We supply drive units to builders of automated guided vehicles, who bolt them under their own chassis.
We need a steerable drive wheel: one unit that carries, drives, brakes and steers.

1. Volume is 600 a year. It is a mid-priced product: cost counts, but a stopped vehicle costs our customers more.
2. Each wheel carries 1,000 kg, with up to 2,000 N of side force at the floor. Every wheel on the vehicle is driven, so each unit also moves 1,000 kg.
3. Wheel: 250 mm diameter, 85 mm wide.
4. Supply is 48 V, with 24 V for controls. Traction 1.5 kW, 290 N m peak at the wheel, at least 65 m/min loaded, ramps of 5 %.
5. Steering 400 W, 640 N m peak, ±120° at 55°/s or more. It must never pass 145°. The angle must be known within 0.5° at switch-on, without a homing run.
6. On a stop or power loss the wheel must brake by itself and hold a 5 % ramp with twice the torque needed.
7. The chassis face is 350 mm above the floor, with a 210 mm locating hole and twelve M10 screws on a 242 mm circle. Only cables may stand more than 10 mm above that face. They leave upward through the middle; the first clamp is 0.7 m along.
8. Turning, the unit stays within a 250 mm radius. Ground clearance is 20 mm with 5 mm of tyre worn away.
9. Mass: 65 kg at most.
10. Indoor use, 5 to 40 °C, dusty and sometimes wet floors, two shifts, mostly level.
11. A tyre must be changed on the vehicle without disturbing the wheel bearings or draining any lubricant.
12. The maker machines, cuts gears, grinds and assembles. It buys castings, forgings, profiles, mouldings, sheet work, heat treatment, electronics and standard drive parts.

**Design reasoning**

**What the wheel has to do**

I allow 4 % of the load for rolling, floor joints and drag. On the level that is 0.04 × 9,810 N × 0.125 m = 49 N m at the wheel; on a 5 % ramp it is 110 N m. Holding the ramp takes 61 N m.

Steering is hardest at a standstill. The tyre should flatten by about 1.4 mm, which gives a patch some 37 mm long and 71 mm wide. With a friction of 0.7 and a mean arm of 21 mm, turning it takes about 145 N m.

**Where the traction motor goes**

A motor standing on top of the wheel loses: 250 mm of wheel and 150 mm of motor already exceed the 350 mm under the chassis. A gearless hub motor loses too. It would need 145 N m where the geared motor gives 5.7, so about 25 times the active volume.

The motor therefore lies on the wheel's axis. Its shaft drives through a hollow axle into gears in a leg on the far side, and the brake sits outside them. The tail reaches 196 mm from the steering axis and the brake's cap 143 mm. The wheel stands under the steering axis without offset.

**27 to 1 inside a 250 mm wheel**

One pair would need 378 teeth against a 14-tooth pinion, or 756 mm at module 2. Two stages fit: 18 to 86 teeth at module 1.25, then 14 to 79 internal teeth at module 2. Both have 65 mm centres, so input and wheel share one axis. The ratio is 26.96.

The bought motor gives 5.7 N m at 2,500 rpm. With 95 % efficiency that is about 145 N m and 73 m/min. At the 290 N m peak the countershaft's overhung pinion carries 3.9 kN. With the first gear's force, its inner bearing sees at most 7.2 kN, so it is a roller bearing (NJ 304, 26 kN static).

Input shaft and countershaft, with their pinions, are 16MnCr5, hobbed and case hardened, with ground bearing seats. The internal ring is 42CrMo4, broached, with induction-hardened teeth.

Motor and gear shaft each have two bearings. Joined rigidly, they would force one another, so a greased sleeve floats on 18 small teeth on each shaft and takes up 0.15 mm of offset.

**Axle, wheel and tyre**

Two 32010 taper roller bearings stand back to back in the ductile iron hub, and their loads act 47 mm apart. A ground spacer sets their play. The 42CrMo4 axle is 50 mm outside and 28 mm inside. At its shoulder, 28 mm from the wheel's middle, wheel load and side force give 275 + 250 = 525 N m. With a section modulus of 11,065 mm³, that is about 47 MPa. Clamping the bearings adds up to 45 MPa. Tripled at the sharp corner, the sum is 276 MPa, against some 650 MPa of yield if quenched and tempered; ±71 MPa of it alternates, against some 300 MPa.

The tyre is polyurethane, 20 mm thick, cast on a separate S355 rim. The rim's bore is 164 mm and the motor adapter is 162 mm across. With the motor off, the tyred rim slides away over the adapter, while hub, bearings and ring gear stay closed.

**Carrying the load up to the chassis**

Milled from solid, the housing would start as a 179 × 192 × 266 mm steel block of about 72 kg. A weldment would need many joints around an oil-tight gear room. At 600 a year a pattern pays, so the housing is sand cast in ductile iron with at least 1° of draft. Pockets lighten the leg. The cover's side is milled with both shaft bores in one set-up, because they set the gear centres. The arm clears the tyre by 10 mm.

The slewing bearing has 40 balls of 12 mm on a 190 mm track, with four-point contact. Side force and peak traction (2.3 kN) act 329 mm below the balls and tilt it with about 1.0 kN m. The worst ball carries roughly 750 N from that and 350 N from the weight; the side forces themselves and the pinion's push come on top. Both rings are 42CrMo4 with hardened, ground raceways.

**Turning the wheel and stopping the turn**

Teeth inside the bearing would put a 72.5 mm pinion in the 126 mm bore and leave 53 mm for the cables. The fixed outer ring therefore has 108 teeth outside, and a 27-tooth pinion walks round it. A bought servo and a 70 to 1 planetary reducer hang under a lobe of the laser-cut steering plate. In all that is 280 to 1: 1.27 N m × 280 × 0.9 = 320 N m rated, at 64°/s.

At the 640 N m peak the pinion takes 160 N m, and the reducer's peak rating is 220. The tooth load is 640 / 0.135 / cos 20° = 5.05 kN, against 6 kN allowed at the shaft's end.

Without a brake, only the powered servo would hold the angle: if a stop or a power loss took its torque away on the move, the wheel could swing and the loaded vehicle could leave its path towards someone. The servo therefore has a spring-applied holding brake of 1.5 N m, or 420 N m at the wheel. Peak traction at the tyre's edge and the side force at the end of its patch turn the wheel with 2,300 × 0.0425 + 2,000 × 0.0185 = 135 N m. Before the brake grips, a turn at full speed runs on by some 3° in 0.05 s. The brake makes the servo 36 mm longer, and it ends 46 mm above the floor.

The servo's encoder counts turns absolutely, so no homing is needed as long as the drive keeps up its 3.6 V standby supply. A screw head under the outer ring trips a switch just past 120° and meets a steel stop at 129°.

**Braking, heat and nine cables**

A bought spring-applied brake closes when its current fails. Its 8 N m become 215 N m at the wheel, 3.5 times the 61 N m that the ramp needs. On the input shaft it stays small; on the wheel it would have to be 27 times as strong.

The motor has no fan, and its rating holds for 30 minutes. Full load on the level takes a third of it. A sensor in the windings lets the drive cut its current back. Stator and rotor are bought bare, so our housing can lead the phases out on top. It is sawn from an aluminium extrusion.

Nine cables run through channels in the housing's top and a 68 mm opening, and twist over the free 0.7 m. Servo and switches unplug where they sit; motor and brake have fixed leads.

**Building and servicing it**

Axle, input shaft, countershaft and cover go into the housing first. Wheel, second bearing and adapter follow from the motor's side; the adapter clamps the bearings. Then come the finished motor, the brake, the plate with its steering drive, and the slewing bearing. The pinion is shrunk on after that. Cables and guard are last.

Nipples feed the slewing bearing and the ring gear, and the first stage has a filling plug. For a tyre change, four M8 screws free the motor, which needs about 70 mm behind its tail. Its leads are cut loose from their tie and unplugged at the vehicle's clamp, so that it can be laid aside.

**Against the brief**

- Volume: met; no process here needs more than 600 a year. Cost: not costed.
- Load and side force: the axle's 276 MPa is under half its yield, and the wheel bearings' 5.3 + 5.3 = 10.6 kN gives some 60,000 h at C 61 kN; housing stress, slewing bearing life and rim fatigue are to be worked out before release, the last two also tested.
- Wheel size: met, 250 × 85 mm.
- Supply and traction: met at 48 V and 1.5 kW, 73 m/min against 65, 290 N m peak, and 145 N m rated with 110 N m needed on the ramp; the gear teeth's strength and life are still to be calculated.
- Steering: met at 400 W, ±120°, 64°/s against 55, 640 N m peak. The stop is at 129°, but that it, its screw and the reducer survive a hit at full speed isn't shown; this is to be calculated, then tested.
- Steering angle: the ring's mesh gives 0.2 mm at 135 mm, or 0.08°. A quarter of the reducer's play comes on top, and its order must limit that play; to be tested.
- Brake: met, 3.5 times against 2; the servo's own brake holds the steering angle.
- Mounting: met; the highest rigid part is the spigot, 5 mm above the face. Only the cables rise higher, three of them in a soft sleeve.
- Turning radius: met, 219 mm of 250.
- Ground clearance: met, 29 − 1.4 − 5 = 22.6 mm against 20.
- Mass: the pieces add up to about 59 kg by estimate, under 65; to be weighed.
- Two shifts at 40 °C, sealing, and the cables' life in twist: to be tested.
- Tyre change: the bearings stay closed and no grease is drained, with the motor's leads unplugged, but its tail needs 196 + 70 = 266 mm, outside the 250 mm circle; buyers must be asked for that room.

Two weak spots stay open. The steering angle comes from one encoder, behind the gears; buyers must say whether they need a second one on the steering axis. The reducer's shaft has only 19 % in hand at peak steering torque; its maker must confirm that for daily use.

design.py (build123d, millimetres) builds the pieces and their assembly, and ends with product, the parts list, where each made piece names the folder of its shop programs. Its other words: bodies: what moves as one, the first standing still; joins: how the copies of a body hold; joints: a tree, each at 0 in the pose drawn; couples: gears, screws, belts and cables; cables: drawn only; order: each copy with the way it comes from, and how far; show: about six seconds of the product at work; stands: false if it is held, hung or bolted down; mounted: what a wall, door or bench holds; part_of: the larger machine; carries: the load of its use; yearly: how many are made in a year; spec: the ratings, loads, sizes and flows of such a product; drives: what moves each axis; tools: tool points with their payload; unit: two parts of one bought reducer or screw; tolerances: datums, sizes and fits that matter, by piece. Part 1 of 3:

FILE: design.py
"""Horizontal steerable drive wheel for guided vehicles: 250 x 85 wheel, 1.5 kW traction, 400 W steering."""

import math

from build123d import *


# Pieces on the wheel's axis are built about z, with z measured from the steering axis toward the brake and y upward.
# A half section is a list of corners (diameter, z), (diameter, z, chamfer) or (diameter, z, radius, ROUND).
ROUND = "round"
PITCH = {2.5: 0.45, 3: 0.5, 4: 0.7, 5: 0.8, 6: 1, 8: 1.25, 10: 1.5}  # ISO metric coarse
CLEAR = {2.5: 2.9, 3: 3.4, 4: 4.5, 5: 5.5, 6: 6.6, 8: 9, 10: 11}
HEAD = {2.5: 4.5, 3: 5.5, 4: 7, 5: 8.5, 6: 10, 8: 13, 10: 16}
SOCKET = {2.5: 2, 3: 2.5, 4: 3, 5: 4, 6: 5, 8: 6, 10: 8}
SINK = {3: 6, 5: 9.5, 6: 11, 8: 14, 10: 18}
KEYWAY = {5: (3, 2.3, 5), 6: (3.5, 2.8, 6), 8: (4, 3.3, 7)}  # DIN 6885: depth in the shaft and in the hub, and the key's height
BEARING = {6002: (15, 32, 9), 6003: (17, 35, 10), 6203: (17, 40, 12), 6204: (20, 47, 14)}
PRESSURE_ANGLE = 20
TIGHT = 0.01  # a bearing ring that turns with its load sits so much tight on a shaft: k5
SLIP = 0.02  # a shaft or spigot that is pushed together by hand is so much under: g6
DOWEL_FIT = 0.02  # a dowel's hole is so much under in the piece that keeps it, and over in the other
CLOCK_PLAY = 0.2  # where a pilot centres a piece, its one dowel only clocks it, in a hole so much over
LEAD_IN = 0.5


def polar(radius, angle, centre=(0, 0)):
    return (centre[0] + radius * math.cos(math.radians(angle)), centre[1] + radius * math.sin(math.radians(angle)))


def circle_of(diameter, count, first=0):
    return [polar(diameter / 2, first + k * 360 / count) for k in range(count)]


# Heights above the floor
WHEEL_D, WHEEL_W = 250, 85
AXLE_Z = WHEEL_D / 2
PLATE_TOP = 304.5
PLATE_T = 9.53
PLATE_Z = PLATE_TOP - PLATE_T
BALL_Z = 329
STEER_RANGE = 120

# Slewing bearing, about the plane of its balls
STEER_MODULE, RING_TEETH, PINION_TEETH, STEER_BACKLASH = 2.5, 108, 27, 0.1
RING_OD, RING_HALF = STEER_MODULE * (RING_TEETH + 2), 16
RING_SHOULDER, CHASSIS_FACE = 261, 21
SPIGOT_D, SPIGOT_H, SPIGOT_BORE = 210, 5, 199
CHASSIS_HOLES, CHASSIS_THREAD, CHASSIS_MOUTH = circle_of(242, 12), 14, 0.75  # M10
TRACK_D, BALL_D, BALLS, BALL_PLAY = 190, 12, 40, 0.04
BALL_STEP = 360 / BALLS
RACE_GAP, RACE_R, RACE_OFFSET = 3, 6.3, 0.19  # gothic arch for four-point contact
SEAL_LEDGE, RACE_ZONE = 12.5, 6  # the zone is hardened, so far each side of the balls' plane
SEAL_GROOVE_D, SEAL_GROOVE_W = SPIGOT_BORE + 5, 2  # each groove grips the foot of a seal, which is 2.3 thick when free
SEAL_FOOT_D, SEAL_FOOT_TO = SEAL_GROOVE_D - 1, SEAL_LEDGE + SEAL_GROOVE_W
OUTER_RING_SECTION = [
    (SPIGOT_BORE, -RING_HALF, 0.5), (RING_OD, -RING_HALF, 2), (RING_OD, RING_HALF, 2), (RING_SHOULDER, RING_HALF),
    (RING_SHOULDER, CHASSIS_FACE, 0.5), (SPIGOT_D, CHASSIS_FACE), (SPIGOT_D, CHASSIS_FACE + SPIGOT_H, 0.8),
    (SPIGOT_BORE, CHASSIS_FACE + SPIGOT_H, 0.5), (SPIGOT_BORE, SEAL_LEDGE), (TRACK_D + RACE_GAP, SEAL_LEDGE, 0.5),
    (TRACK_D + RACE_GAP, -SEAL_LEDGE, 0.5), (SPIGOT_BORE, -SEAL_LEDGE)]
INNER_BORE, INNER_TOP, INNER_FOOT, FOOT_D = 126, 13.5, PLATE_TOP - BALL_Z, 180
INNER_RING_SECTION = [
    (INNER_BORE, INNER_FOOT, 1), (FOOT_D, INNER_FOOT, 0.5), (FOOT_D, -INNER_TOP), (TRACK_D - RACE_GAP, -INNER_TOP, 0.5),
    (TRACK_D - RACE_GAP, INNER_TOP, 0.5), (INNER_BORE, INNER_TOP, 1)]
INNER_PCD = 150
INNER_SCREWS, INNER_SINK = circle_of(INNER_PCD, 8, 22.5), 11  # M10
GUARD_SCREWS, GUARD_THREAD = circle_of(INNER_PCD, 4, 45), 8  # M5
RING_DOWEL_ANGLE, RING_DOWEL_D, RING_DOWEL_DEPTH = 45, 8, 10
RING_DOWELS = circle_of(INNER_PCD, 2, RING_DOWEL_ANGLE)
DOWEL_SLOT = 1  # the dowel by the pinion stands in round holes, the other in radial slots that are so much longer
PLUG_ANGLE, PLUG_D, PLUG_END, PLUG_PIN_R, PLUG_PIN_D = 270, 14, 92, 72, 5
PLUG_RELIEF_R = 6.35  # the plug's piece of raceway lies back, so that it carries no load
PLUG_SECTION = [(0, INNER_BORE / 2 + 0.5), (PLUG_D - 0.03, INNER_BORE / 2 + 0.5, 0.5), (PLUG_D - 0.03, PLUG_END, 0.5), (0, PLUG_END)]
NIPPLE_ANGLE, NIPPLE_THREAD, NIPPLE_PROUD = 90, 8, 0.3  # upright between two arms of the guard, on a taper thread
NIPPLE_AT, GREASE_WAY_Z, GREASE_WAY_D = polar(INNER_PCD / 2, NIPPLE_ANGLE), -9.5, 4  # the way opens between the balls and the lower seal
SPACER_D, SPACER_W, SPACER_HOLE, SPACER_CUP = 8, 5.2, 3, 6.1

# Cable guard
GUARD_T, GUARD_R, GUARD_TIP_R, GUARD_ARM_ANGLE, GUARD_HOLE = 3.42, 52, 7, 19.5, 76
GUARD_SPARE_HOLES, GUARD_SPARE_D = circle_of(94, 4, 45), 4.5
GUARD_BORE, GUARD_RING_D, GUARD_RING_H, GUARD_NECK = 68, 87, 5, 3.6
GUARD_RING_SECTION = [
    (GUARD_BORE, -9, 1.5, ROUND), (GUARD_HOLE - 1.5, -9), (GUARD_HOLE + 0.7, -GUARD_NECK - 0.5), (GUARD_HOLE + 0.7, -GUARD_NECK),
    (GUARD_HOLE - 0.1, -GUARD_NECK), (GUARD_HOLE - 0.1, 0), (GUARD_RING_D, 0), (GUARD_RING_D, GUARD_RING_H, 4.5, ROUND),
    (GUARD_BORE, GUARD_RING_H, 2, ROUND)]

# Steering plate and drive
PLATE_R, LOBE_R, LOBE_BLEND = 160, 45, 30
DRIVE_LOBE_R = 50
STEER_CENTRES = STEER_MODULE * (RING_TEETH + PINION_TEETH) / 2
DRIVE_ANGLE = 45
DRIVE_AT, SPARE_AT = polar(STEER_CENTRES, DRIVE_ANGLE), polar(STEER_CENTRES, -DRIVE_ANGLE)
SPARE_BORE, SPARE_SINK = 38, 6
SPARE_HOLES = [polar(25.5, a, SPARE_AT) for a in range(0, 360, 90)]
BRACKET_HOLES = [(-40, -144), (40, -144)]  # M5, empty
REDUCER_D, REDUCER_SPIGOT, REDUCER_PCD, REDUCER_L, REDUCER_SHAFT, REDUCER_RATIO = 90, 68, 80, 105, 25, 70  # 90 frame
REDUCER_SCREWS = [polar(REDUCER_PCD / 2, a, DRIVE_AT) for a in range(0, 360, 90)]
SERVO_W, SERVO_L, SERVO_SPIGOT, SERVO_PCD, SERVO_SHAFT, SERVO_FLANGE = 60, 144, 50, 70, 14, 7  # 60 frame, with 36 of its length for the holding brake
REDUCER_JOURNAL, REDUCER_SHOULDER, REDUCER_TIP, REDUCER_SPLIT = 35, 4, 37, 36 - REDUCER_L
REDUCER_KEY, REDUCER_KEY_W, REDUCER_KEY_L = 20.5, 8, 28
PINION_Z, PINION_FACE, PINION_TOP, PINION_HUB, PINION_RECESS = PLATE_Z + REDUCER_SHOULDER, 13, 43, 44, 44
PINION_FLOOR = REDUCER_TIP - REDUCER_SHOULDER + 0.5  # the shaft ends inside the hub, so that the washer clamps the pinion on the shoulder
PINION_BORE = REDUCER_SHAFT - 0.02  # shrunk on at 140 C: the fit carries the 160 N m peak, and the key backs it up
PINION_OD = STEER_MODULE * (PINION_TEETH + 2)
PINION_SECTION = [
    (PINION_BORE, 0, 0.5), (PINION_HUB, 0, 0.5), (PINION_HUB, PINION_FACE), (PINION_OD, PINION_FACE, 1), (PINION_OD, PINION_TOP, 1),
    (PINION_RECESS, PINION_TOP, 0.5), (PINION_RECESS, PINION_FLOOR), (PINION_BORE, PINION_FLOOR, 0.5)]
END_WASHER_D, END_WASHER_T = 36, 5  # countersunk for ISO 10642 M6
END_WASHER_SECTION = [(CLEAR[6], 0), (END_WASHER_D, 0, 0.3), (END_WASHER_D, END_WASHER_T, 0.5), (CLEAR[6], END_WASHER_T, (2.24 * 6 - CLEAR[6]) / 2)]
CLAMP_D, CLAMP_Z, CLAMP_OFFSET, CLAMP_SEAT = 32, 11 - REDUCER_L, 11, 4
AT_CLAMP = Location((CLAMP_SEAT, CLAMP_OFFSET, CLAMP_Z), (0, 90, 0))
SERVO_SEAM, SOCKET_L, PLUG_GRIP = -121, 10, 6  # the encoder's cover; a keyed socket's barrel, and its plug's nut on it
SERVO_SOCKETS = {"power": (16, 7, 10, -30), "encoder": (12, 5.5, -10, -133)}  # thread, cable, and place along x and z

# Steering limits
LIMIT_R, LIMIT_ANGLE, LIMIT_L, LIMIT_HEAD_H, LIMIT_THREAD = 116, DRIVE_ANGLE + 180, 16, 6, 18  # a DIN 7984 M10 head under the outer ring
SWITCH_ANGLE, STOP_ANGLE = STEER_RANGE + 7, STEER_RANGE + 9  # the head's edge trips a switch 1 to 3 degrees past the range, and covers it up to the stop
SWITCHES = [polar(LIMIT_R, LIMIT_ANGLE + way * SWITCH_ANGLE) for way in (1, -1)]  # M12 x 1
SWITCH_L, SWITCH_GAP = 45, 1  # the gap is set by the thread, and locked
SWITCH_SOCKET, SWITCH_SOCKET_L, SWITCH_PLUG_L, SWITCH_LEAD = 8, 8, 26, 3.5  # M8 x 1, three poles
SWITCH_FACE = BALL_Z - RING_HALF - LIMIT_HEAD_H - SWITCH_GAP
STOP_T, STOP_W, STOP_HALF, STOP_NOTCH = 6.35, 22, 49, HEAD[10] + 0.2  # each end is notched to take the head over its width
STOP_SCREWS = [polar(LIMIT_R, DRIVE_ANGLE + a) for a in (-40, 0, 40)]  # M6, countersunk
SADDLES, SADDLE_TURNS, SADDLE_DROP, SADDLE_REACH = [(-108, 22), (18, 130), (101, 22)], (0, -90, 0), 15, 22  # M4, one before each cable channel

# Housing
DRAFT = 1
LEG_R, LEG_IN, LEG_PARTING, LEG_OUT, ARM_TIP = 96, 47, 72, 94, -85
HOUSING_TOP = PLATE_Z - AXLE_Z
ROOF, SKIRT, SKIRT_IN, ROOF_FILLET, FACET = 135, 107.5, 90.5, 3, -53
PAD_FACE, PAD_D, PAD_STOCK = 46, 188, 2  # the V-ring's track
CABLE_WELL_D, CABLE_WELL_DEPTH, CHANNEL_DEPTH, MOTOR_CHANNEL_W, SIDE_CHANNEL_W = 120, 25, 22, 36, 26
HOUSING_THREAD, HOUSING_DOWEL_DEPTH = 16, 12
POCKET_IN, POCKET_OUT, POCKET_FLOOR, POCKET_ANGLES, POCKET_SPAN = 63, 85, 67, (190, 270, 350), 73
CORNER_POCKET, CORNER_POCKET_W, CORNER_POCKET_DEPTH = [(66, 75), (75, 62)], 26, 55  # one in each of the leg's corners, under the plate
GREASE_AT, GREASE_Z = polar(79, 40), 56  # a nipple on the leg's far side feeds the ring gear's teeth here; a plug drains the lowest pocket
LEG_SIDE = LEG_R - (LEG_PARTING - GREASE_Z) * math.tan(math.radians(DRAFT))
GEAR_FLOOR, GEAR_ROOM_R, COVER_SEAT, COVER_RECESS_R = 62, 58, 86, 71

# Traction gears, 27 to 1 in two stages
FIRST_MODULE, INPUT_TEETH, GEAR_TEETH, FIRST_BACKLASH = 1.25, 18, 86, 0.06
SECOND_MODULE, COUNTER_TEETH, INTERNAL_TEETH, SECOND_SHIFT, SECOND_BACKLASH = 2, 14, 79, 0.3, 0.1
CENTRES = FIRST_MODULE * (INPUT_TEETH + GEAR_TEETH) / 2
COUNTER_D, COUNTER_BORE, COUNTER_W = 20, 52, 15  # NJ 304: rollers carry the overhung pinion
COUNTER_END_D, COUNTER_END_BORE, COUNTER_END_W = BEARING[6203]
INPUT_D, INPUT_BORE, INPUT_W = BEARING[6003]
INPUT_END_D, INPUT_END_BORE, INPUT_END_W = BEARING[6002]
COUNTER_SEAT, INPUT_SEAT, COUNTER_SHOULDER_BORE, COVER_BOSS, AXLE_SEAL_Z = 48, GEAR_FLOOR - INPUT_W, 45, 80, 43.5
GEAR_HUB_FROM, GEAR_HUB_TO = COUNTER_SEAT + COUNTER_W, COVER_BOSS + 1
END_FLOAT = 0.3  # of both shafts, so that neither the gasket's squeeze nor heat loads the bearings

# Gear coupling: a greased sleeve floats on the teeth of both shafts and takes up 0.15 of offset. The teeth pass inside the axle seal's lip
COUPLING_MODULE, COUPLING_TEETH, COUPLING_BACKLASH, COUPLING_FACE, COUPLING_SPAN = 0.8, 18, 0.05, 8, 28  # the backlash is that of each piece
COUPLING_OD, COUPLING_LAND, NECK_D, NECK_L = COUPLING_MODULE * (COUPLING_TEETH + 2), INPUT_D - 0.1, 12, 9  # the hob runs out in the neck
SLEEVE_OD, SLEEVE_BORE, SLEEVE_MOUTH_D, SLEEVE_MOUTH, SLEEVE_FROM, SLEEVE_FLOAT = 25, 13.5, COUPLING_LAND + 0.5, 7, -42, 0.5
ROTOR_STEP = SLEEVE_FROM + SLEEVE_MOUTH - SLEEVE_FLOAT
ROTOR_TIP = ROTOR_STEP + NECK_L + COUPLING_FACE
INPUT_END = ROTOR_TIP - COUPLING_FACE + COUPLING_SPAN
INPUT_STEP = INPUT_END + COUPLING_FACE + NECK_L
SLEEVE_TO = INPUT_STEP - SLEEVE_FLOAT + SLEEVE_MOUTH
SLEEVE_SECTION = [
    (SLEEVE_MOUTH_D, SLEEVE_FROM, 0.5), (SLEEVE_OD, SLEEVE_FROM, 1), (SLEEVE_OD, SLEEVE_TO, 1), (SLEEVE_MOUTH_D, SLEEVE_TO, 0.5),
    (SLEEVE_MOUTH_D, SLEEVE_TO - SLEEVE_MOUTH), (SLEEVE_BORE, SLEEVE_TO - SLEEVE_MOUTH, 0.8),
    (SLEEVE_BORE, SLEEVE_FROM + SLEEVE_MOUTH, 0.8), (SLEEVE_MOUTH_D, SLEEVE_FROM + SLEEVE_MOUTH)]
O_RING_BORE, O_RING_CORD, O_RING_GROOVE_W, O_RINGS = 16.5, 1.5, 2, (SLEEVE_FROM + 3, SLEEVE_TO - 3)
O_RING_GROOVE_D = COUPLING_LAND + 2 * 0.8 * O_RING_CORD  # squeezed by a fifth

# Shafts and first gear
INPUT_OD, INPUT_COLLAR = FIRST_MODULE * (INPUT_TEETH + 2), 19
BRAKE_SHAFT, BRAKE_STEP, INPUT_TIP = 14, 102, 125
INPUT_SHAFT_SECTION = [
    (0, INPUT_END), (COUPLING_OD, INPUT_END, 1), (COUPLING_OD, INPUT_STEP), (COUPLING_LAND, INPUT_STEP + 1.5), (COUPLING_LAND, AXLE_SEAL_Z - 4),
    (INPUT_D + TIGHT, AXLE_SEAL_Z - 2), (INPUT_D + TIGHT, GEAR_FLOOR), (INPUT_COLLAR, GEAR_FLOOR), (INPUT_COLLAR, GEAR_FLOOR + 1),
    (INPUT_OD, GEAR_FLOOR + 1, 0.5), (INPUT_OD, COVER_BOSS - 1, 0.5), (INPUT_COLLAR, COVER_BOSS - 1), (INPUT_COLLAR, COVER_BOSS),
    (INPUT_END_D + TIGHT, COVER_BOSS), (INPUT_END_D + TIGHT, BRAKE_STEP - 1.5), (BRAKE_SHAFT - SLIP, BRAKE_STEP), (BRAKE_SHAFT - SLIP, INPUT_TIP, 0.5),
    (0, INPUT_TIP)]
CLIP_Z, CLIP_GROOVE, CLIP_SLOT = 122, 13.4, 1.1  # DIN 471, 14 x 1
BRAKE_KEY, BRAKE_KEY_L = 112, 16
COUNTER_OD, COUNTER_START, COUNTER_END, COUNTER_COLLAR = SECOND_MODULE * (COUNTER_TEETH + 2 + 2 * SECOND_SHIFT), 23, 45, 24
COUNTER_TIP, COUNTER_KEY, COUNTER_KEY_L = GEAR_HUB_TO + COUNTER_END_W, 71.2, 16
COUNTERSHAFT_SECTION = [
    (0, COUNTER_START), (COUNTER_OD, COUNTER_START, 1), (COUNTER_OD, COUNTER_END, 0.5), (COUNTER_COLLAR, COUNTER_END),
    (COUNTER_COLLAR, COUNTER_SEAT), (COUNTER_D + TIGHT, COUNTER_SEAT), (COUNTER_D + TIGHT, GEAR_HUB_TO - 0.5, 0.5),
    (COUNTER_END_D + TIGHT, GEAR_HUB_TO - 0.5), (COUNTER_END_D + TIGHT, COUNTER_TIP - 0.5, 0.5), (0, COUNTER_TIP - 0.5)]
GEAR_OD, GEAR_HUB, GEAR_FROM, GEAR_TO = FIRST_MODULE * (GEAR_TEETH + 2), 28, GEAR_FLOOR + 2, COVER_BOSS - 2
GEAR_SECTION = [
    (COUNTER_D, GEAR_HUB_FROM, 0.5), (GEAR_HUB, GEAR_HUB_FROM), (GEAR_HUB, GEAR_FROM), (GEAR_OD, GEAR_FROM, 0.5), (GEAR_OD, GEAR_TO, 0.5),
    (GEAR_HUB, GEAR_TO), (GEAR_HUB, GEAR_HUB_TO), (COUNTER_D, GEAR_HUB_TO, 0.5)]
GEAR_HOLES, GEAR_HOLE_D = circle_of(66, 6), 22

# Gear cover
GASKET_T, COVER_R, COVER_FACE, COVER_SCREW_R = 0.5, 70, 97, 64
COVER_BOSS_R, BRAKE_BOSS_R, BRAKE_THREAD = 26, 51, 10  # the boss keeps the brake's threads blind, out of the grease
COVER_IN, COVER_SHOULDER, COUNTER_FLOOR = COVER_SEAT + GASKET_T, COVER_BOSS + INPUT_END_W + END_FLOAT, COUNTER_TIP + END_FLOAT
COVER_SCREWS = [*[polar(COVER_SCREW_R, a, (0, CENTRES)) for a in (30, 90, 150)], (-COVER_SCREW_R, CENTRES / 2),
                *[polar(COVER_SCREW_R, a) for a in (210, 270, 330)], (COVER_SCREW_R, CENTRES / 2)]  # M5
COVER_DOWELS, COVER_DOWEL_D, COVER_DOWEL_DEPTH = [polar(COVER_SCREW_R, 60, (0, CENTRES)), polar(COVER_SCREW_R, 240)], 5, 8
COVER_DOWEL_POSITION = 0.025  # the holes' position zone in both pieces, so that the cover goes over both dowels
COVER_SINK, COVER_THREAD, COVER_SEAL_D, COUNTER_RELIEF_D, COUNTER_RELIEF = 5.5, 13, 26, 33, 1
FILL_AT = polar(44, 135, (0, CENTRES))  # M10 x 1

BRAKE_D, BRAKE_FLANGE, BRAKE_DISC, BRAKE_ARMATURE, BRAKE_GAP, BRAKE_L = 100, 5, 7, 5, 0.2, 34
BRAKE_SCREWS, BRAKE_SCREW_SEAT, BRAKE_HUB, BRAKE_HUB_L = circle_of(90, 3, 60), 21.5, 30, 20
BRAKE_CAP_D, BRAKE_CAP_H, BRAKE_RECESS, BRAKE_LINING = 72, 12, 66, 74
BRAKE_NOTCH_ANGLE, BRAKE_NOTCH_W, BRAKE_NOTCH_DEPTH = 100, 11, 4
BRAKE_COIL = BRAKE_FLANGE + BRAKE_DISC + BRAKE_ARMATURE + BRAKE_GAP

# Axle and wheel
AXLE_D, AXLE_BORE, AXLE_END, AXLE_SHOULDER, AXLE_FLANGE, AXLE_FLANGE_D = 50, 28, -29.5, 28, 32, 92
AXLE_SCREWS, AXLE_SINK = circle_of(72, 6), 8.5  # M8
AXLE_SEAL_D, INNER_ABUTMENT, OUTER_ABUTMENT = 30, 57, 73
CUP_D, CUP_W, CUP_BORE, CUP_ANGLE, WHEEL_BEARING_W = 80, 15.5, 65.2, 15.7, 20  # two 32010 back to back: their loads act 47 apart
CUP_SEAT = CUP_D - 0.03  # N7
AXLE_SECTION = [
    (AXLE_BORE, AXLE_END, 1), (AXLE_D - SLIP, AXLE_END, 1), (AXLE_D - SLIP, AXLE_SHOULDER), (INNER_ABUTMENT, AXLE_SHOULDER), (INNER_ABUTMENT, AXLE_FLANGE),
    (AXLE_FLANGE_D, AXLE_FLANGE, 0.5), (AXLE_FLANGE_D, PAD_FACE, 0.5), (AXLE_D - SLIP, PAD_FACE), (AXLE_D - SLIP, GEAR_FLOOR - 0.5, 1),
    (INPUT_BORE, GEAR_FLOOR - 0.5, 0.5), (INPUT_BORE, INPUT_SEAT), (AXLE_SEAL_D, INPUT_SEAT, 0.5), (AXLE_SEAL_D, AXLE_SEAL_Z), (AXLE_BORE, AXLE_SEAL_Z)]
ADAPTER_SCREWS, ADAPTER_THREAD, ADAPTER_DOWEL, ADAPTER_DOWEL_D, ADAPTER_DOWEL_DEPTH = circle_of(40, 6), 11.5, polar(20, 90), 4, 7  # M5
OUTER_BEARING, INNER_BEARING = -24, AXLE_SHOULDER - WHEEL_BEARING_W
SPACER_FROM = OUTER_BEARING + WHEEL_BEARING_W
INNER_SPACER_SECTION = [  # ground to suit each hub, so that the clamped cones leave 0.02 to 0.05 of end play
    (AXLE_D + 0.3, SPACER_FROM, 0.5), (INNER_ABUTMENT, SPACER_FROM, 0.3), (INNER_ABUTMENT, INNER_BEARING, 0.3), (AXLE_D + 0.3, INNER_BEARING, 0.5)]
HUB_BOSS, HUB_FROM, HUB_TO, HUB_OD = 93, -35.5, 28, 200
HUB_RIM_FACE, HUB_GEAR_FACE, HUB_PILOT, HUB_PILOT_FACE, HUB_SEAL_Z = 6, 19, 166, 21, HUB_FROM + 0.5
HUB_WEB_FACE, HUB_WEB_D, HUB_CHAMFER = 13, 156, 2.5  # the chamfer clears the fillet in the rim's pilot
HUB_SECTION = [
    (CUP_SEAT, HUB_FROM, 1), (HUB_BOSS + 3, HUB_FROM), (HUB_BOSS + 7, HUB_WEB_FACE, 4, ROUND), (HUB_WEB_D, HUB_WEB_FACE, 4, ROUND),
    (HUB_WEB_D + 4, HUB_RIM_FACE), (HUB_OD - 0.05, HUB_RIM_FACE, HUB_CHAMFER), (HUB_OD - 0.05, HUB_GEAR_FACE, 0.5), (HUB_PILOT - 0.04, HUB_GEAR_FACE),
    (HUB_PILOT - 0.04, HUB_PILOT_FACE, 0.5), (HUB_BOSS, HUB_PILOT_FACE), (HUB_BOSS, HUB_TO, 0.5), (CUP_SEAT, HUB_TO, 1),
    (CUP_SEAT, INNER_BEARING), (OUTER_ABUTMENT, INNER_BEARING, 0.3), (OUTER_ABUTMENT, SPACER_FROM, 0.3), (CUP_SEAT, SPACER_FROM)]
WHEEL_PCD = 178
RING_GEAR_SCREWS, RIM_SCREWS = circle_of(WHEEL_PCD, 6), circle_of(WHEEL_PCD, 6, 30)  # M6 and M8; their grip carries the torque
WHEEL_DOWEL, WHEEL_DOWEL_D, WHEEL_DOWEL_DEPTH, RING_GEAR_SINK, RING_GEAR_THREAD = polar(WHEEL_PCD / 2, 15), 6, 11, 6.5, 11.5
RING_GEAR_OD, RING_GEAR_TIPS, RING_GEAR_STEP, RING_GEAR_TO, V_RING_SEAT = 190, 155.8, 37.5, 44, 172
RING_GEAR_SECTION = [
    (HUB_PILOT, HUB_GEAR_FACE, 0.5), (RING_GEAR_OD, HUB_GEAR_FACE, 0.5), (RING_GEAR_OD, RING_GEAR_STEP, 0.5), (V_RING_SEAT, RING_GEAR_STEP),
    (V_RING_SEAT, RING_GEAR_TO, 1), (RING_GEAR_TIPS, RING_GEAR_TO, 0.5), (RING_GEAR_TIPS, HUB_PILOT_FACE + 0.5), (HUB_PILOT, HUB_PILOT_FACE + 0.5)]
RIM_OD, RIM_BORE, RIM_FLANGE = 210, 164, HUB_RIM_FACE - 8
RIM_CHAMFER, RIM_PILOT_FILLET, RIM_FLANGE_FILLET = 0.8, 2, 3  # the band bends about these fillets once a turn
RIM_SECTION = [
    (HUB_OD + 1, -WHEEL_W / 2, 0.5), (RIM_OD, -WHEEL_W / 2, RIM_CHAMFER), (RIM_OD, WHEEL_W / 2, RIM_CHAMFER), (HUB_OD + 1, WHEEL_W / 2, 0.5),
    (HUB_OD + 1, HUB_GEAR_FACE + 3), (HUB_OD, HUB_GEAR_FACE + 1), (HUB_OD, HUB_RIM_FACE, RIM_PILOT_FILLET, ROUND), (RIM_BORE, HUB_RIM_FACE, 0.5),
    (RIM_BORE, RIM_FLANGE, 0.5), (HUB_OD + 1, RIM_FLANGE, RIM_FLANGE_FILLET, ROUND)]
# The tyre is cast and cured on the rim's blasted and primed outside, and then turned
TYRE_LIP, TYRE_CROWN, TYRE_EDGE_R, CROWN_R, CROWN_HALF = RIM_OD - 2 * RIM_CHAMFER, 0.8, 7, 950, 19
TYRE_SEAT = [(TYRE_LIP, WHEEL_W / 2), (RIM_OD, WHEEL_W / 2 - RIM_CHAMFER), (RIM_OD, RIM_CHAMFER - WHEEL_W / 2), (TYRE_LIP, -WHEEL_W / 2)]
TYRE_SECTION = [
    *TYRE_SEAT, (WHEEL_D - 2 * TYRE_CROWN, -WHEEL_W / 2, TYRE_EDGE_R, ROUND), (WHEEL_D, -CROWN_HALF, CROWN_R, ROUND),
    (WHEEL_D, CROWN_HALF, CROWN_R, ROUND), (WHEEL_D - 2 * TYRE_CROWN, WHEEL_W / 2, TYRE_EDGE_R, ROUND)]

# Traction motor, 130 frame: spigot 110, four M8 on 145
MOTOR_FACE, MOTOR_FLANGE_T, MOTOR_FLANGE_W, MOTOR_FLANGE_D, MOTOR_SPIGOT, MOTOR_SPIGOT_H = -46, 12, 130, 163, 110, 3
MOTOR_SCREWS, SPIGOT_PLAY = circle_of(145, 4, 45), 0.08
MOTOR_W, MOTOR_LOBE, MOTOR_ROUND, MOTOR_EDGE_R, MOTOR_NOTCH_R = 125, 77, 124, 1.5, 3.5
MOTOR_FRONT, MOTOR_BACK, MOTOR_TAIL = MOTOR_FACE - MOTOR_FLANGE_T, -163, -168
PANEL_STEPS = [(53, 1.5), (45, 3)]  # width and depth of the sides' sunk panel
RIB_PITCH, RIB_W, RIB_DEPTH, RIBS = 2.4, 1.2, 0.5, 4
TIE_SCREWS = [(-33, 55.5), (-55.5, -33), (33, -55.5), (55.5, 33)]  # M6
GLAND_Z, GLANDS = -151, (-21, 0, 21)  # M14 x 1.5
STATOR_OD, STATOR_BORE, STATOR_FROM, STATOR_TO, WINDING, MOTOR_CORE, BACK_SPIGOT = 110, 66, -132, -82, 10, 104, 106
STATOR_SEAT = STATOR_OD - 0.15  # the middle of U7: the housing is shrunk on at 150 C, and still grips at the windings' cut-out
STATOR_PIN_D, STATOR_PIN_L, STATOR_PIN_Z, STATOR_KEYWAY = 4, 10, (STATOR_FROM + STATOR_TO) / 2, 3  # from below, into the stack's keyway
SENSOR_ANGLE, SENSOR_R, SENSOR_WAY_R, SENSOR_WAY_D, SENSOR_SOCKET_R = -15, 43, 28.5, 6, 17.5  # the windings' PT1000, and its lead's way to the board
ROTOR_OD, ROTOR_BORE, ROTOR_SEAT, ROTOR_POLES, TERMINAL_Y = 65, 24, 24.04, 10, 42  # the seat is s6
FRONT_D, FRONT_BORE, FRONT_W = BEARING[6204]
BACK_D, BACK_BORE, BACK_W = BEARING[6203]
FRONT_SEAT, BACK_SEAT, WAVE_H, MAGNET_Z, MAGNET_D, MAGNET_H = -50, -153, 1.9, -172, 6, 3
ADAPTER_D, ADAPTER_BACK, ADAPTER_COLLAR, ADAPTER_RECESS, ADAPTER_SINK = 162, MOTOR_FACE + 9.5, 60, MOTOR_FACE + 4.5, 5.5
ADAPTER_SECTION = [
    (MOTOR_SPIGOT, MOTOR_FACE, 0.5), (ADAPTER_D, MOTOR_FACE, 0.5), (ADAPTER_D, ADAPTER_BACK, 0.5), (ADAPTER_COLLAR, ADAPTER_BACK),
    (ADAPTER_COLLAR, OUTER_BEARING, 1.5), (AXLE_D, OUTER_BEARING, 0.5), (AXLE_D, AXLE_END - 0.5), (AXLE_BORE, AXLE_END - 0.5, 0.3),
    (AXLE_BORE, ADAPTER_RECESS, 0.3), (MOTOR_SPIGOT, ADAPTER_RECESS)]
FRONT_BOSS, FRONT_BOSS_D, BACK_BOSS_D, TAIL_D = FRONT_SEAT - FRONT_W - 1, 58, 50, 10
FRONT_SHIELD_SECTION = [
    (FRONT_BORE, FRONT_BOSS, 0.5), (FRONT_BOSS_D, FRONT_BOSS, 0.5), (FRONT_BOSS_D, MOTOR_FRONT - 3), (STATOR_OD - SPIGOT_PLAY, MOTOR_FRONT - 3, 0.5),
    (STATOR_OD - SPIGOT_PLAY, MOTOR_FRONT), (MOTOR_FLANGE_D, MOTOR_FRONT, 0.3), (MOTOR_FLANGE_D, MOTOR_FACE, 0.3), (MOTOR_SPIGOT - SPIGOT_PLAY, MOTOR_FACE),
    (MOTOR_SPIGOT - SPIGOT_PLAY, MOTOR_FACE + MOTOR_SPIGOT_H, 0.5), (FRONT_D + 1, MOTOR_FACE + MOTOR_SPIGOT_H, 0.3), (FRONT_D + 1, FRONT_SEAT + 1),
    (FRONT_BORE - 6, FRONT_SEAT + 1), (FRONT_BORE - 6, FRONT_SEAT), (FRONT_BORE, FRONT_SEAT)]
MOTOR_BORE_SECTION = [
    (0, MOTOR_BACK), (BACK_SPIGOT + 1, MOTOR_BACK), (BACK_SPIGOT, MOTOR_BACK + 0.5), (BACK_SPIGOT, STATOR_FROM), (STATOR_SEAT, STATOR_FROM),
    (STATOR_SEAT, STATOR_TO), (STATOR_OD, STATOR_TO + 1), (STATOR_OD, MOTOR_FRONT - 0.5), (STATOR_OD + 1, MOTOR_FRONT), (0, MOTOR_FRONT)]
CAP_D, CAP_BORE, CAP_END, CAP_WALL, CAP_FLAT, CAP_PILOT = 78, 60, -196, 3, 36.5, MOTOR_TAIL - 3
BACK_BLANK_D, BACK_EDGE_R, WAVE_SEAT = 148, 1, BACK_SEAT - BACK_W - WAVE_H
BACK_SHIELD_SECTION = [
    (TAIL_D + 2, CAP_PILOT, 0.3), (CAP_BORE - 0.05, CAP_PILOT, 0.5), (CAP_BORE - 0.05, MOTOR_TAIL), (BACK_BLANK_D, MOTOR_TAIL), (BACK_BLANK_D, MOTOR_BACK),
    (BACK_SPIGOT - SPIGOT_PLAY, MOTOR_BACK), (BACK_SPIGOT - SPIGOT_PLAY, MOTOR_BACK + 2.5, 0.5), (BACK_BOSS_D, MOTOR_BACK + 2.5),
    (BACK_BOSS_D, BACK_SEAT, 0.5), (BACK_BORE, BACK_SEAT, 0.5), (BACK_BORE, WAVE_SEAT), (TAIL_D + 2, WAVE_SEAT, 0.3)]
CAP_SECTION = [(0, CAP_END), (CAP_D, CAP_END, 1), (CAP_D, MOTOR_TAIL), (CAP_BORE, MOTOR_TAIL, 0.5), (CAP_BORE, CAP_END + CAP_WALL), (0, CAP_END + CAP_WALL)]
CAP_SCREWS, CAP_SINK = circle_of(69, 3, 30), 4  # M3
BOND_SCREWS = [(-54, -14), (-35, 45)]
BLOCK_Z, BLOCK_L, BLOCK_W, BLOCK_H, BLOCK_EDGE_R, BLOCK_WAY, BLOCK_THREAD = -179, 20, 25, 22, 1.5, 10.5, 9
BLOCK_SCREWS = [(x, y) for x in (-9.5, 9.5) for y in (-7, 7)]  # M2.5
SHAFT_TAIL, HOLDER_BORE, HOLDER_STEM = BACK_SEAT - BACK_W - 0.5, MAGNET_D + 0.1, 8
HOLDER_SECTION = [  # brass, so that the steel shaft doesn't short the magnet's field
    (0, MAGNET_Z + MAGNET_H), (HOLDER_BORE, MAGNET_Z + MAGNET_H), (HOLDER_BORE, MAGNET_Z), (TAIL_D, MAGNET_Z, 0.3), (TAIL_D, SHAFT_TAIL),
    (MAGNET_D, SHAFT_TAIL), (MAGNET_D, SHAFT_TAIL + HOLDER_STEM, 0.5), (0, SHAFT_TAIL + HOLDER_STEM)]
ROTOR_SHOULDER = SLEEVE_FROM - 1.5
ROTOR_SHAFT_SECTION = [
    (0, SHAFT_TAIL + HOLDER_STEM + 1), (HOLDER_BORE, SHAFT_TAIL + HOLDER_STEM + 1), (HOLDER_BORE, SHAFT_TAIL),
    (BACK_D + TIGHT, SHAFT_TAIL, 0.5), (BACK_D + TIGHT, BACK_SEAT), (BACK_D + 5, BACK_SEAT, 0.3),
    (BACK_D + 5, STATOR_FROM - 1), (ROTOR_SEAT, STATOR_FROM - 1, 0.5), (ROTOR_SEAT, STATOR_TO), (ROTOR_BORE + 4, STATOR_TO, 0.3),
    (ROTOR_BORE + 4, FRONT_SEAT - FRONT_W, 1), (FRONT_D + TIGHT, FRONT_SEAT - FRONT_W), (FRONT_D + TIGHT, ROTOR_SHOULDER, 0.5),
    (COUPLING_LAND, ROTOR_SHOULDER), (COUPLING_LAND, ROTOR_STEP - 1.5), (COUPLING_OD, ROTOR_STEP), (COUPLING_OD, ROTOR_TIP, 1), (0, ROTOR_TIP)]
BOARD_D, BOARD_T, BOARD_STAND, BOARD_HOLE, BOARD_SOCKET = 54, 1.6, 4, 3.2, 20
BOARD_SCREWS, BOARD_THREAD = circle_of(46, 3, 30), 6  # M3


def outline(section):
    """A half section with its corners broken, as points (radius, z, centre of the arc that ends there or None)."""
    points = []
    for before, corner, after in zip(section[-1:] + section[:-1], section, section[1:] + section[:1]):
        here = Vector(corner[0] / 2, corner[1])
        if len(corner) == 2:
            points.append((here.X, here.Y, None))
            continue
        back, on = ((Vector(p[0] / 2, p[1]) - here).normalized() for p in (before, after))
        half = math.radians(back.get_angle(on)) / 2
        size = corner[2] / math.tan(half) if ROUND in corner else corner[2]
        centre = here + (back + on).normalized() * (corner[2] / math.sin(half))
        start, end = here + back * size, here + on * size
        points += [(start.X, start.Y, None), (end.X, end.Y, (centre.X, centre.Y) if ROUND in corner else None)]
    return points


def half_section(section):
    points = outline(section)
    with BuildSketch(Plane.XZ) as sketch:
        with BuildLine():
            for a, b in zip(points[-1:] + points[:-1], points):
                if b[2]:
                    centre = Vector(b[2])
                    way = (Vector(a[:2]) + Vector(b[:2]) - centre * 2).normalized()
                    ThreePointArc(a[:2], centre + way * (Vector(a[:2]) - centre).length, b[:2])
                else:
                    Line(a[:2], b[:2])
        make_face()
    return sketch.sketch


def turned(section):
    with BuildPart() as piece:
        revolve(half_section(section), Axis.Z)
    return piece.part


def drilled(d, depth, mouth=0):
    """The room of a hole that goes down from z = 0 and ends in the drill's point."""
    top = [(d + 2 * mouth, 0), (d, -mouth)] if mouth else [(d, 0)]
    return turned([(0, 0), *top, (d, -depth), (0, -depth - 0.3 * d)])


def tapped(d, depth, mouth=0):
    """The room of a blind thread, drilled three pitches deeper."""
    core, deep = core_of(d), depth + 3 * PITCH[d]
    top = [(d + 2 * mouth, 0), (d, -mouth)] if mouth else [(d, 0)]
    return turned([(0, 0), *top, (d, -depth), (core, -depth), (core, -deep), (0, -deep - 0.3 * core)])


def core_of(d):
    return {2.5: 2.05, 8: 6.8}.get(d, d - PITCH[d])


def plain(d, depth, mouth=0):
    top = [(d + 2 * mouth, 0), (d, -mouth)] if mouth else [(d, 0)]
    return turned([(0, 0), *top, (d, -depth), (0, -depth)])


def groove(d, mouth, z0, z1):
    """The room of a square groove, from its floor's diameter to beyond its mouth."""
    return turned([(d, z0), (mouth, z0), (mouth, z1), (d, z1)])


def dowel_slot(depth):
    """The room of the second ring dowel, for a piece that it enters from below."""
    width = RING_DOWEL_D + DOWEL_FIT
    with BuildPart() as room:
        with BuildSketch():
            with Locations(RING_DOWELS[1]):
                SlotCenterToCenter(DOWEL_SLOT, width + 2 * LEAD_IN, rotation=RING_DOWEL_ANGLE)
        extrude(amount=LEAD_IN, taper=45)
        extrude(room.faces().sort_by(Axis.Z)[-1], depth - LEAD_IN)
    return room.part


def counterbored(d, sink, depth):
    return turned([(0, 0), (SINK[d], 0), (SINK[d], -sink), (CLEAR[d], -sink), (CLEAR[d], -depth), (0, -depth)])


def from_above(points, z):
    return [Location((x, y, z)) for x, y in points]


def from_below(points, z):
    return [Location((x, y, z), (180, 0, 0)) for x, y in points]


def flank(module, teeth, shift, thinning, low, high):
    """Points (radius, angle from the tooth's middle) of an involute flank."""
    alpha = math.radians(PRESSURE_ANGLE)
    pitch_r = module * teeth / 2
    base_r = pitch_r * math.cos(alpha)
    half = (module * (math.pi / 2 + 2 * shift * math.tan(alpha)) - thinning) / (2 * pitch_r) + math.tan(alpha) - alpha
    start = max(low, base_r)
    radii = [start + (high - start) * (k / 4) ** 1.5 for k in range(5)]
    return [(r, math.degrees(half - math.tan(math.acos(base_r / r)) + math.acos(base_r / r))) for r in radii]


def gear_outline(module, teeth, shift, thinning, root=None, tip=None):
    """Involute teeth, the first one on +x."""
    root = root or module * (teeth / 2 - 1.25 + shift)
    tip = tip or module * (teeth / 2 + 1 + shift) + 0.2
    side, step = flank(module, teeth, shift, thinning, root, tip), 360 / teeth
    with BuildSketch() as sketch:
        with BuildLine():
            for k in range(teeth):
                for way in (-1, 1):
                    points = [polar(r, k * step + way * a) for r, a in side]
                    Spline(*points) if teeth < 50 else ThreePointArc(points[0], points[3], points[4])
                    if side[0][0] > root + 0.01:
                        Line(polar(root, k * step + way * side[0][1]), points[0])
                ThreePointArc(*[polar(tip, k * step + way * side[-1][1]) for way in (-1, 0, 1)])
                ThreePointArc(polar(root, k * step + side[0][1]), polar(root, (k + 0.5) * step), polar(root, (k + 1) * step - side[0][1]))
        make_face()
    return sketch.sketch


def tooth_gaps(module, teeth, z0, z1, shift=0, backlash=0):
    """What the hob takes away between z0 and z1."""
    with BuildPart() as gaps:
        with BuildSketch(Plane.XY.offset(z0)):
            Circle(module * (teeth / 2 + 3))
            add(gear_outline(module, teeth, shift, backlash), mode=Mode.SUBTRACT)
        extrude(amount=z1 - z0)
    return gaps.part


def shaft_keyway(d, width, length, z):
    """A closed keyway on the shaft's +x side."""
    with BuildPart() as keyway:
        with BuildSketch(Plane((d / 2 - KEYWAY[width][0], 0, z), (0, 0, 1), (1, 0, 0))):
            SlotOverall(length, width)
        extrude(amount=width)
    return keyway.part


def hub_keyway(d, width, z0, z1):
    with BuildPart() as keyway:
        with Locations((0, 0, z0)):
            Box(d / 2 + KEYWAY[width][1], width, z1 - z0, align=(Align.MIN, Align.CENTER, Align.MIN))
    return keyway.part


def raceway():
    """The room of the balls: four arcs that meet as two gothic arches."""
    with BuildPart() as room:
        with BuildSketch(Plane.XZ):
            with Locations((TRACK_D / 2, 0)):
                Rectangle(4 * RACE_R, 4 * RACE_R)
            for dr in (-RACE_OFFSET, RACE_OFFSET):
                for dz in (-RACE_OFFSET, RACE_OFFSET):
                    with Locations((TRACK_D / 2 + dr, dz)):
                        Circle(RACE_R, mode=Mode.INTERSECT)
        revolve(axis=Axis.Z)
    return room.part


def radial(angle, radius, z=0):
    """A place on a bore's wall whose -z points outward."""
    return Location(Plane((*polar(radius, angle), z), (0, 0, 1), (*polar(-1, angle), 0)))


def from_outside(point, angle, z):
    """A place on an outer face that looks along the angle."""
    return Location(Plane((*point, z), (0, 0, 1), (*polar(1, angle), 0)))


# Slewing bearing


def make_outer_ring():
    with BuildPart() as ring:
        revolve(half_section(OUTER_RING_SECTION), Axis.Z)
        add(raceway(), mode=Mode.SUBTRACT)
        for way in (1, -1):
            add(groove(SEAL_GROOVE_D, TRACK_D, way * SEAL_LEDGE, way * SEAL_FOOT_TO), mode=Mode.SUBTRACT)
        with Locations(*from_above(CHASSIS_HOLES, CHASSIS_FACE)):
            add(tapped(10, CHASSIS_THREAD, CHASSIS_MOUTH), mode=Mode.SUBTRACT)
        with Locations(*from_below([polar(LIMIT_R, LIMIT_ANGLE)], -RING_HALF)):
            add(tapped(10, LIMIT_THREAD), mode=Mode.SUBTRACT)
        add(tooth_gaps(STEER_MODULE, RING_TEETH, -RING_HALF, RING_HALF, backlash=STEER_BACKLASH), mode=Mode.SUBTRACT)
    return ring.part


def make_inner_ring():
    with BuildPart() as ring:
        revolve(half_section(INNER_RING_SECTION), Axis.Z)
        add(raceway(), mode=Mode.SUBTRACT)
        with Locations(*from_above(INNER_SCREWS, INNER_TOP)):
            add(counterbored(10, INNER_SINK, INNER_TOP - INNER_FOOT), mode=Mode.SUBTRACT)
        with Locations(*from_above(GUARD_SCREWS, INNER_TOP)):
            add(plain(5, GUARD_THREAD), mode=Mode.SUBTRACT)
            add(plain(core_of(5), INNER_TOP - INNER_FOOT), mode=Mode.SUBTRACT)
        with Locations(*from_below(RING_DOWELS[:1], INNER_FOOT)):
            add(drilled(RING_DOWEL_D + DOWEL_FIT, RING_DOWEL_DEPTH + 1, LEAD_IN), mode=Mode.SUBTRACT)
        with Locations((0, 0, INNER_FOOT)):
            add(dowel_slot(RING_DOWEL_DEPTH + 1), mode=Mode.SUBTRACT)
        with Locations(radial(PLUG_ANGLE, INNER_BORE / 2 - 2)):
            add(plain(PLUG_D, (TRACK_D - INNER_BORE) / 2 + 2), mode=Mode.SUBTRACT)
        with Locations(*from_above([polar(PLUG_PIN_R, PLUG_ANGLE)], INNER_TOP)):
            add(plain(PLUG_PIN_D - DOWEL_FIT, INNER_TOP - INNER_FOOT), mode=Mode.SUBTRACT)
        with Locations(*from_above([NIPPLE_AT], INNER_TOP)):
            add(plain(6, NIPPLE_THREAD), mode=Mode.SUBTRACT)
            add(drilled(core_of(6), INNER_TOP - GREASE_WAY_Z + 3), mode=Mode.SUBTRACT)
        with Locations(from_outside(polar(TRACK_D / 2, NIPPLE_ANGLE), NIPPLE_ANGLE, GREASE_WAY_Z)):
            add(drilled(GREASE_WAY_D, (TRACK_D - INNER_PCD) / 2), mode=Mode.SUBTRACT)
    return ring.part


def make_loading_plug():
    """Built along the ring's radius, z from the steering axis; the ring's axis is x."""
    with BuildPart() as plug:
        revolve(half_section(PLUG_SECTION), Axis.Z)
        Torus(TRACK_D / 2, PLUG_RELIEF_R, rotation=(0, 90, 0), mode=Mode.SUBTRACT)
        with Locations((0, 0, PLUG_PIN_R)):
            Cylinder(PLUG_PIN_D / 2, 2 * PLUG_D, rotation=(0, 90, 0), mode=Mode.SUBTRACT)
    return plug.part


def make_ball_spacer():
    apart = TRACK_D / 2 * math.sin(math.radians(BALL_STEP / 2)) + SPACER_CUP - BALL_D / 2 - BALL_PLAY
    with BuildPart() as spacer:
        revolve(half_section([(SPACER_HOLE, -SPACER_W / 2), (SPACER_D, -SPACER_W / 2), (SPACER_D + 0.2, 0), (SPACER_D, SPACER_W / 2), (SPACER_HOLE, SPACER_W / 2)]), Axis.Z)
        with Locations((0, 0, apart), (0, 0, -apart)):
            Sphere(SPACER_CUP, mode=Mode.SUBTRACT)
    return spacer.part

def make_slewing_seal():
    ledge, land = TRACK_D + RACE_GAP, TRACK_D - RACE_GAP
    return turned([(ledge + 1, SEAL_LEDGE), (SEAL_FOOT_D, SEAL_LEDGE, 0.4), (SEAL_FOOT_D, SEAL_FOOT_TO, 0.4), (SPIGOT_BORE, SEAL_FOOT_TO),
                   (SPIGOT_BORE, RING_HALF), (ledge - 2, RING_HALF), (land - 4, INNER_TOP + 1.4),
                   (land - 4, INNER_TOP), (land - 2, INNER_TOP), (ledge - 1, INNER_TOP + 1), (ledge + 1, INNER_TOP + 1)])


def guard_plate_outline():
    with BuildSketch() as sketch:
        Circle(GUARD_R)
        root = Vector(polar(GUARD_R, GUARD_ARM_ANGLE)) - Vector(INNER_PCD / 2, 0)
        touch = math.degrees(math.atan2(root.Y, root.X) - math.acos(GUARD_TIP_R / root.length))
        for angle in range(45, 360, 90):
            tip = polar(INNER_PCD / 2, angle)
            Polygon((0, 0), polar(GUARD_R, angle - GUARD_ARM_ANGLE), polar(GUARD_TIP_R, angle - touch, tip),
                    polar(GUARD_TIP_R, angle + touch, tip), polar(GUARD_R, angle + GUARD_ARM_ANGLE), align=None)
        with Locations(*GUARD_SCREWS):
            Circle(GUARD_TIP_R)
    return sketch.sketch


def make_guard_plate():
    with BuildPart() as plate:
        with BuildSketch():
            add(guard_plate_outline())
            Circle(GUARD_HOLE / 2, mode=Mode.SUBTRACT)
            with Locations(*GUARD_SCREWS):
                Circle(CLEAR[5] / 2, mode=Mode.SUBTRACT)
            with Locations(*GUARD_SPARE_HOLES):
                Circle(GUARD_SPARE_D / 2, mode=Mode.SUBTRACT)
        extrude(amount=GUARD_T)
    return plate.part


def make_guard_ring():
    with BuildPart() as ring:
        revolve(half_section(GUARD_RING_SECTION), Axis.Z)
    return ring.part


# Steering plate and drive


def steering_plate_outline():
    x, y = DRIVE_AT
    with BuildSketch() as sketch:
        Circle(PLATE_R)
        Rectangle(x, 2 * PLATE_R, align=(Align.MIN, Align.CENTER))
        Rectangle(x + LOBE_R, 2 * y, align=(Align.MIN, Align.CENTER))
        for centre, radius in ((SPARE_AT, LOBE_R), (DRIVE_AT, DRIVE_LOBE_R)):
            with Locations(centre):
                Circle(radius)
        sides = [v for v in sketch.vertices() if abs(abs(v.Y) - PLATE_R) < 0.01 and v.X > 1]
        fillet(sides + [v for v in sketch.vertices() if abs(v.X - x - LOBE_R) < 0.01 and 0 < v.Y < y], LOBE_BLEND)
    return sketch.sketch


def make_steering_plate():
    with BuildPart() as plate:
        extrude(steering_plate_outline(), PLATE_T)
        for d, points in [(INNER_BORE, [(0, 0)]), (REDUCER_SPIGOT, [DRIVE_AT]), (SPARE_BORE, [SPARE_AT]), (CLEAR[10], INNER_SCREWS),
                          (CLEAR[6], REDUCER_SCREWS), (12, SWITCHES), (6, STOP_SCREWS), (5, BRACKET_HOLES), (4, SADDLES)]:
            with Locations(*points):
                Hole(d / 2, PLATE_T)
        with Locations(*from_above(SPARE_HOLES, PLATE_T)):
            add(counterbored(6, SPARE_SINK, PLATE_T), mode=Mode.SUBTRACT)
        with Locations(*from_below(RING_DOWELS[:1], 0)):
            add(plain(RING_DOWEL_D + DOWEL_FIT, PLATE_T, LEAD_IN), mode=Mode.SUBTRACT)
        add(dowel_slot(PLATE_T), mode=Mode.SUBTRACT)
    return plate.part


def stop_outline():
    with BuildSketch() as sketch:
        Circle(LIMIT_R + STOP_W / 2)
        Circle(LIMIT_R - STOP_W / 2, mode=Mode.SUBTRACT)
        Polygon((0, 0), *[polar(2 * LIMIT_R, DRIVE_ANGLE + k * STOP_HALF) for k in (-1, 0, 1)], align=None, mode=Mode.INTERSECT)
        with Locations(*[polar(LIMIT_R, LIMIT_ANGLE + way * STOP_ANGLE) for way in (1, -1)]):
            Circle(STOP_NOTCH / 2, mode=Mode.SUBTRACT)
        fillet(sketch.vertices(), 1)
    return sketch.sketch


def make_stop():
    with BuildPart() as stop:
        extrude(stop_outline(), STOP_T)
        with Locations(*from_above(STOP_SCREWS, STOP_T)):
            CounterSinkHole(CLEAR[6] / 2, 1.12 * 6, counter_sink_angle=90)
    return stop.part


def make_steering_pinion():
    with BuildPart() as pinion:
        revolve(half_section(PINION_SECTION), Axis.Z)
        add(tooth_gaps(STEER_MODULE, PINION_TEETH, PINION_FACE, PINION_TOP, backlash=STEER_BACKLASH), mode=Mode.SUBTRACT)
        add(hub_keyway(REDUCER_SHAFT, REDUCER_KEY_W, 0, PINION_FLOOR), mode=Mode.SUBTRACT)
    return pinion.part


def make_pinion_washer():
    with BuildPart() as washer:
        revolve(half_section(END_WASHER_SECTION), Axis.Z)
    return washer.part


def make_reducer_case():
    bore, seam, neck = REDUCER_JOURNAL + 0.4, -34, 26 - REDUCER_L
    with BuildPart() as case:
        revolve(half_section([(bore, 3), (REDUCER_SPIGOT - 0.03, 3, 0.5), (REDUCER_SPIGOT - 0.03, 0), (REDUCER_D, 0, 0.5), (REDUCER_D, seam), (REDUCER_D - 1, seam - 0.5),
                              (REDUCER_D, seam - 1), (REDUCER_D, neck, 1), (56, neck), (56, -REDUCER_L + 14), (25.4, -REDUCER_L + 14),
                              (25.4, REDUCER_SPLIT - 0.3), (bore, REDUCER_SPLIT - 0.3)]), Axis.Z)
        with BuildSketch(Plane.XY.offset(-REDUCER_L)):
            RectangleRounded(SERVO_W, SERVO_W, 4)
            Circle(12.7, mode=Mode.SUBTRACT)
        extrude(amount=18)
        with Locations(*from_below([(0, 0)], -REDUCER_L)):
            add(plain(SERVO_SPIGOT, 4), mode=Mode.SUBTRACT)
            add(plain(CLAMP_D + 4, 17), mode=Mode.SUBTRACT)
        with Locations(AT_CLAMP * Pos(0, 0, SERVO_W / 2)):
            add(plain(8, SERVO_W / 2), mode=Mode.SUBTRACT)
        with Locations(*from_above(circle_of(REDUCER_PCD, 4), 0)):
            add(tapped(6, 13), mode=Mode.SUBTRACT)
        with Locations(*from_below(circle_of(SERVO_PCD, 4, 45), -REDUCER_L)):
            add(tapped(5, 12), mode=Mode.SUBTRACT)
    return case.part


def make_reducer_output():
    with BuildPart() as shaft:
        revolve(half_section([(0, REDUCER_SPLIT), (REDUCER_JOURNAL, REDUCER_SPLIT), (REDUCER_JOURNAL, REDUCER_SHOULDER), (REDUCER_SHAFT, REDUCER_SHOULDER),
                              (REDUCER_SHAFT, REDUCER_TIP, 0.8), (0, REDUCER_TIP)]), Axis.Z)
        add(shaft_keyway(REDUCER_SHAFT, REDUCER_KEY_W, REDUCER_KEY_L, REDUCER_KEY), mode=Mode.SUBTRACT)
        with Locations((0, 0, REDUCER_TIP)):
            add(tapped(6, 16), mode=Mode.SUBTRACT)
    return shaft.part


def make_reducer_input():
    """The sun's hub, which clamps on the servo's shaft."""
    low = CLAMP_Z - 5
    with BuildPart() as hub:
        revolve(half_section([(0, REDUCER_SPLIT - 0.5), (25, REDUCER_SPLIT - 0.5), (25, low + 10), (CLAMP_D, low + 10), (CLAMP_D, low), (SERVO_SHAFT, low, 0.5),
                              (SERVO_SHAFT, 31 - REDUCER_L), (0, 31 - REDUCER_L)]), Axis.Z)
        with Locations((0, 0, low)):
            Box(1, CLAMP_D, 18, align=(Align.CENTER, Align.MIN, Align.MIN), mode=Mode.SUBTRACT)
        with Locations(AT_CLAMP):
            add(turned([(0, 14), (8, 14), (8, 0), (CLEAR[4], 0), (CLEAR[4], -CLAMP_SEAT), (4, -CLAMP_SEAT), (4, -20), (0, -20)]), mode=Mode.SUBTRACT)
    return hub.part


def servo_socket(name):
    """The mouth of a socket on the servo's side that faces the brake; its x points up."""
    _, _, x, z = SERVO_SOCKETS[name]
    return from_outside((x, -SERVO_W / 2 - SOCKET_L), 270, z)


def make_servo_case():
    with BuildPart() as case:
        with BuildSketch():
            RectangleRounded(SERVO_W, SERVO_W, 4)
        extrude(amount=-SERVO_L)
        with BuildSketch(Plane.XY.offset(-SERVO_FLANGE)):
            with GridLocations(SERVO_W, SERVO_W, 2, 2):
                RectangleRounded(22, 22, 5.5)
        extrude(amount=-SERVO_L, mode=Mode.SUBTRACT)
        with BuildSketch(Plane.XY.offset(SERVO_SEAM)):
            Rectangle(SERVO_W + 2, SERVO_W + 2)
            Rectangle(SERVO_W - 1, SERVO_W - 1, mode=Mode.SUBTRACT)
        extrude(amount=-0.8, mode=Mode.SUBTRACT)
        Cylinder(SERVO_SPIGOT / 2 - 0.015, 3, align=(Align.CENTER, Align.CENTER, Align.MIN))
        for name, (d, *_) in SERVO_SOCKETS.items():
            with Locations(servo_socket(name)):
                add(turned([(0, -5), (d - 3, -5), (d - 3, 0), (d, 0, 0.5), (d, -SOCKET_L - 1), (0, -SOCKET_L - 1)]))
        with Locations(*circle_of(SERVO_PCD, 4, 45)):
            Hole(CLEAR[5] / 2, SERVO_FLANGE)
        with Locations((0, 0, 3)):
            add(plain(SERVO_SHAFT + 0.4, 83), mode=Mode.SUBTRACT)
    return case.part


def make_servo_rotor():
    return turned([(0, -79.8), (SERVO_SHAFT, -79.8), (SERVO_SHAFT, 30, 0.5), (0, 30)])


def make_limit_switch():
    neck = SWITCH_SOCKET_L - SWITCH_L
    with BuildPart() as switch:
        revolve(half_section([(0, 0), (12, 0, 0.5), (12, neck), (SWITCH_SOCKET, neck), (SWITCH_SOCKET, -SWITCH_L, 0.5), (0, -SWITCH_L)]), Axis.Z)
    return switch.part


def make_switch_nut():
    with BuildPart() as nut:
        with BuildSketch():
            RegularPolygon(17 / 2, 6, major_radius=False, rotation=30)
            Circle(6, mode=Mode.SUBTRACT)
        extrude(amount=-4)
    return nut.part


# Housing and gear cover


def stadium(radius):
    """The outline round both shafts."""
    with BuildSketch() as sketch:
        with Locations((0, CENTRES / 2)):
            SlotCenterToCenter(CENTRES, 2 * radius, rotation=90)
    return sketch.sketch
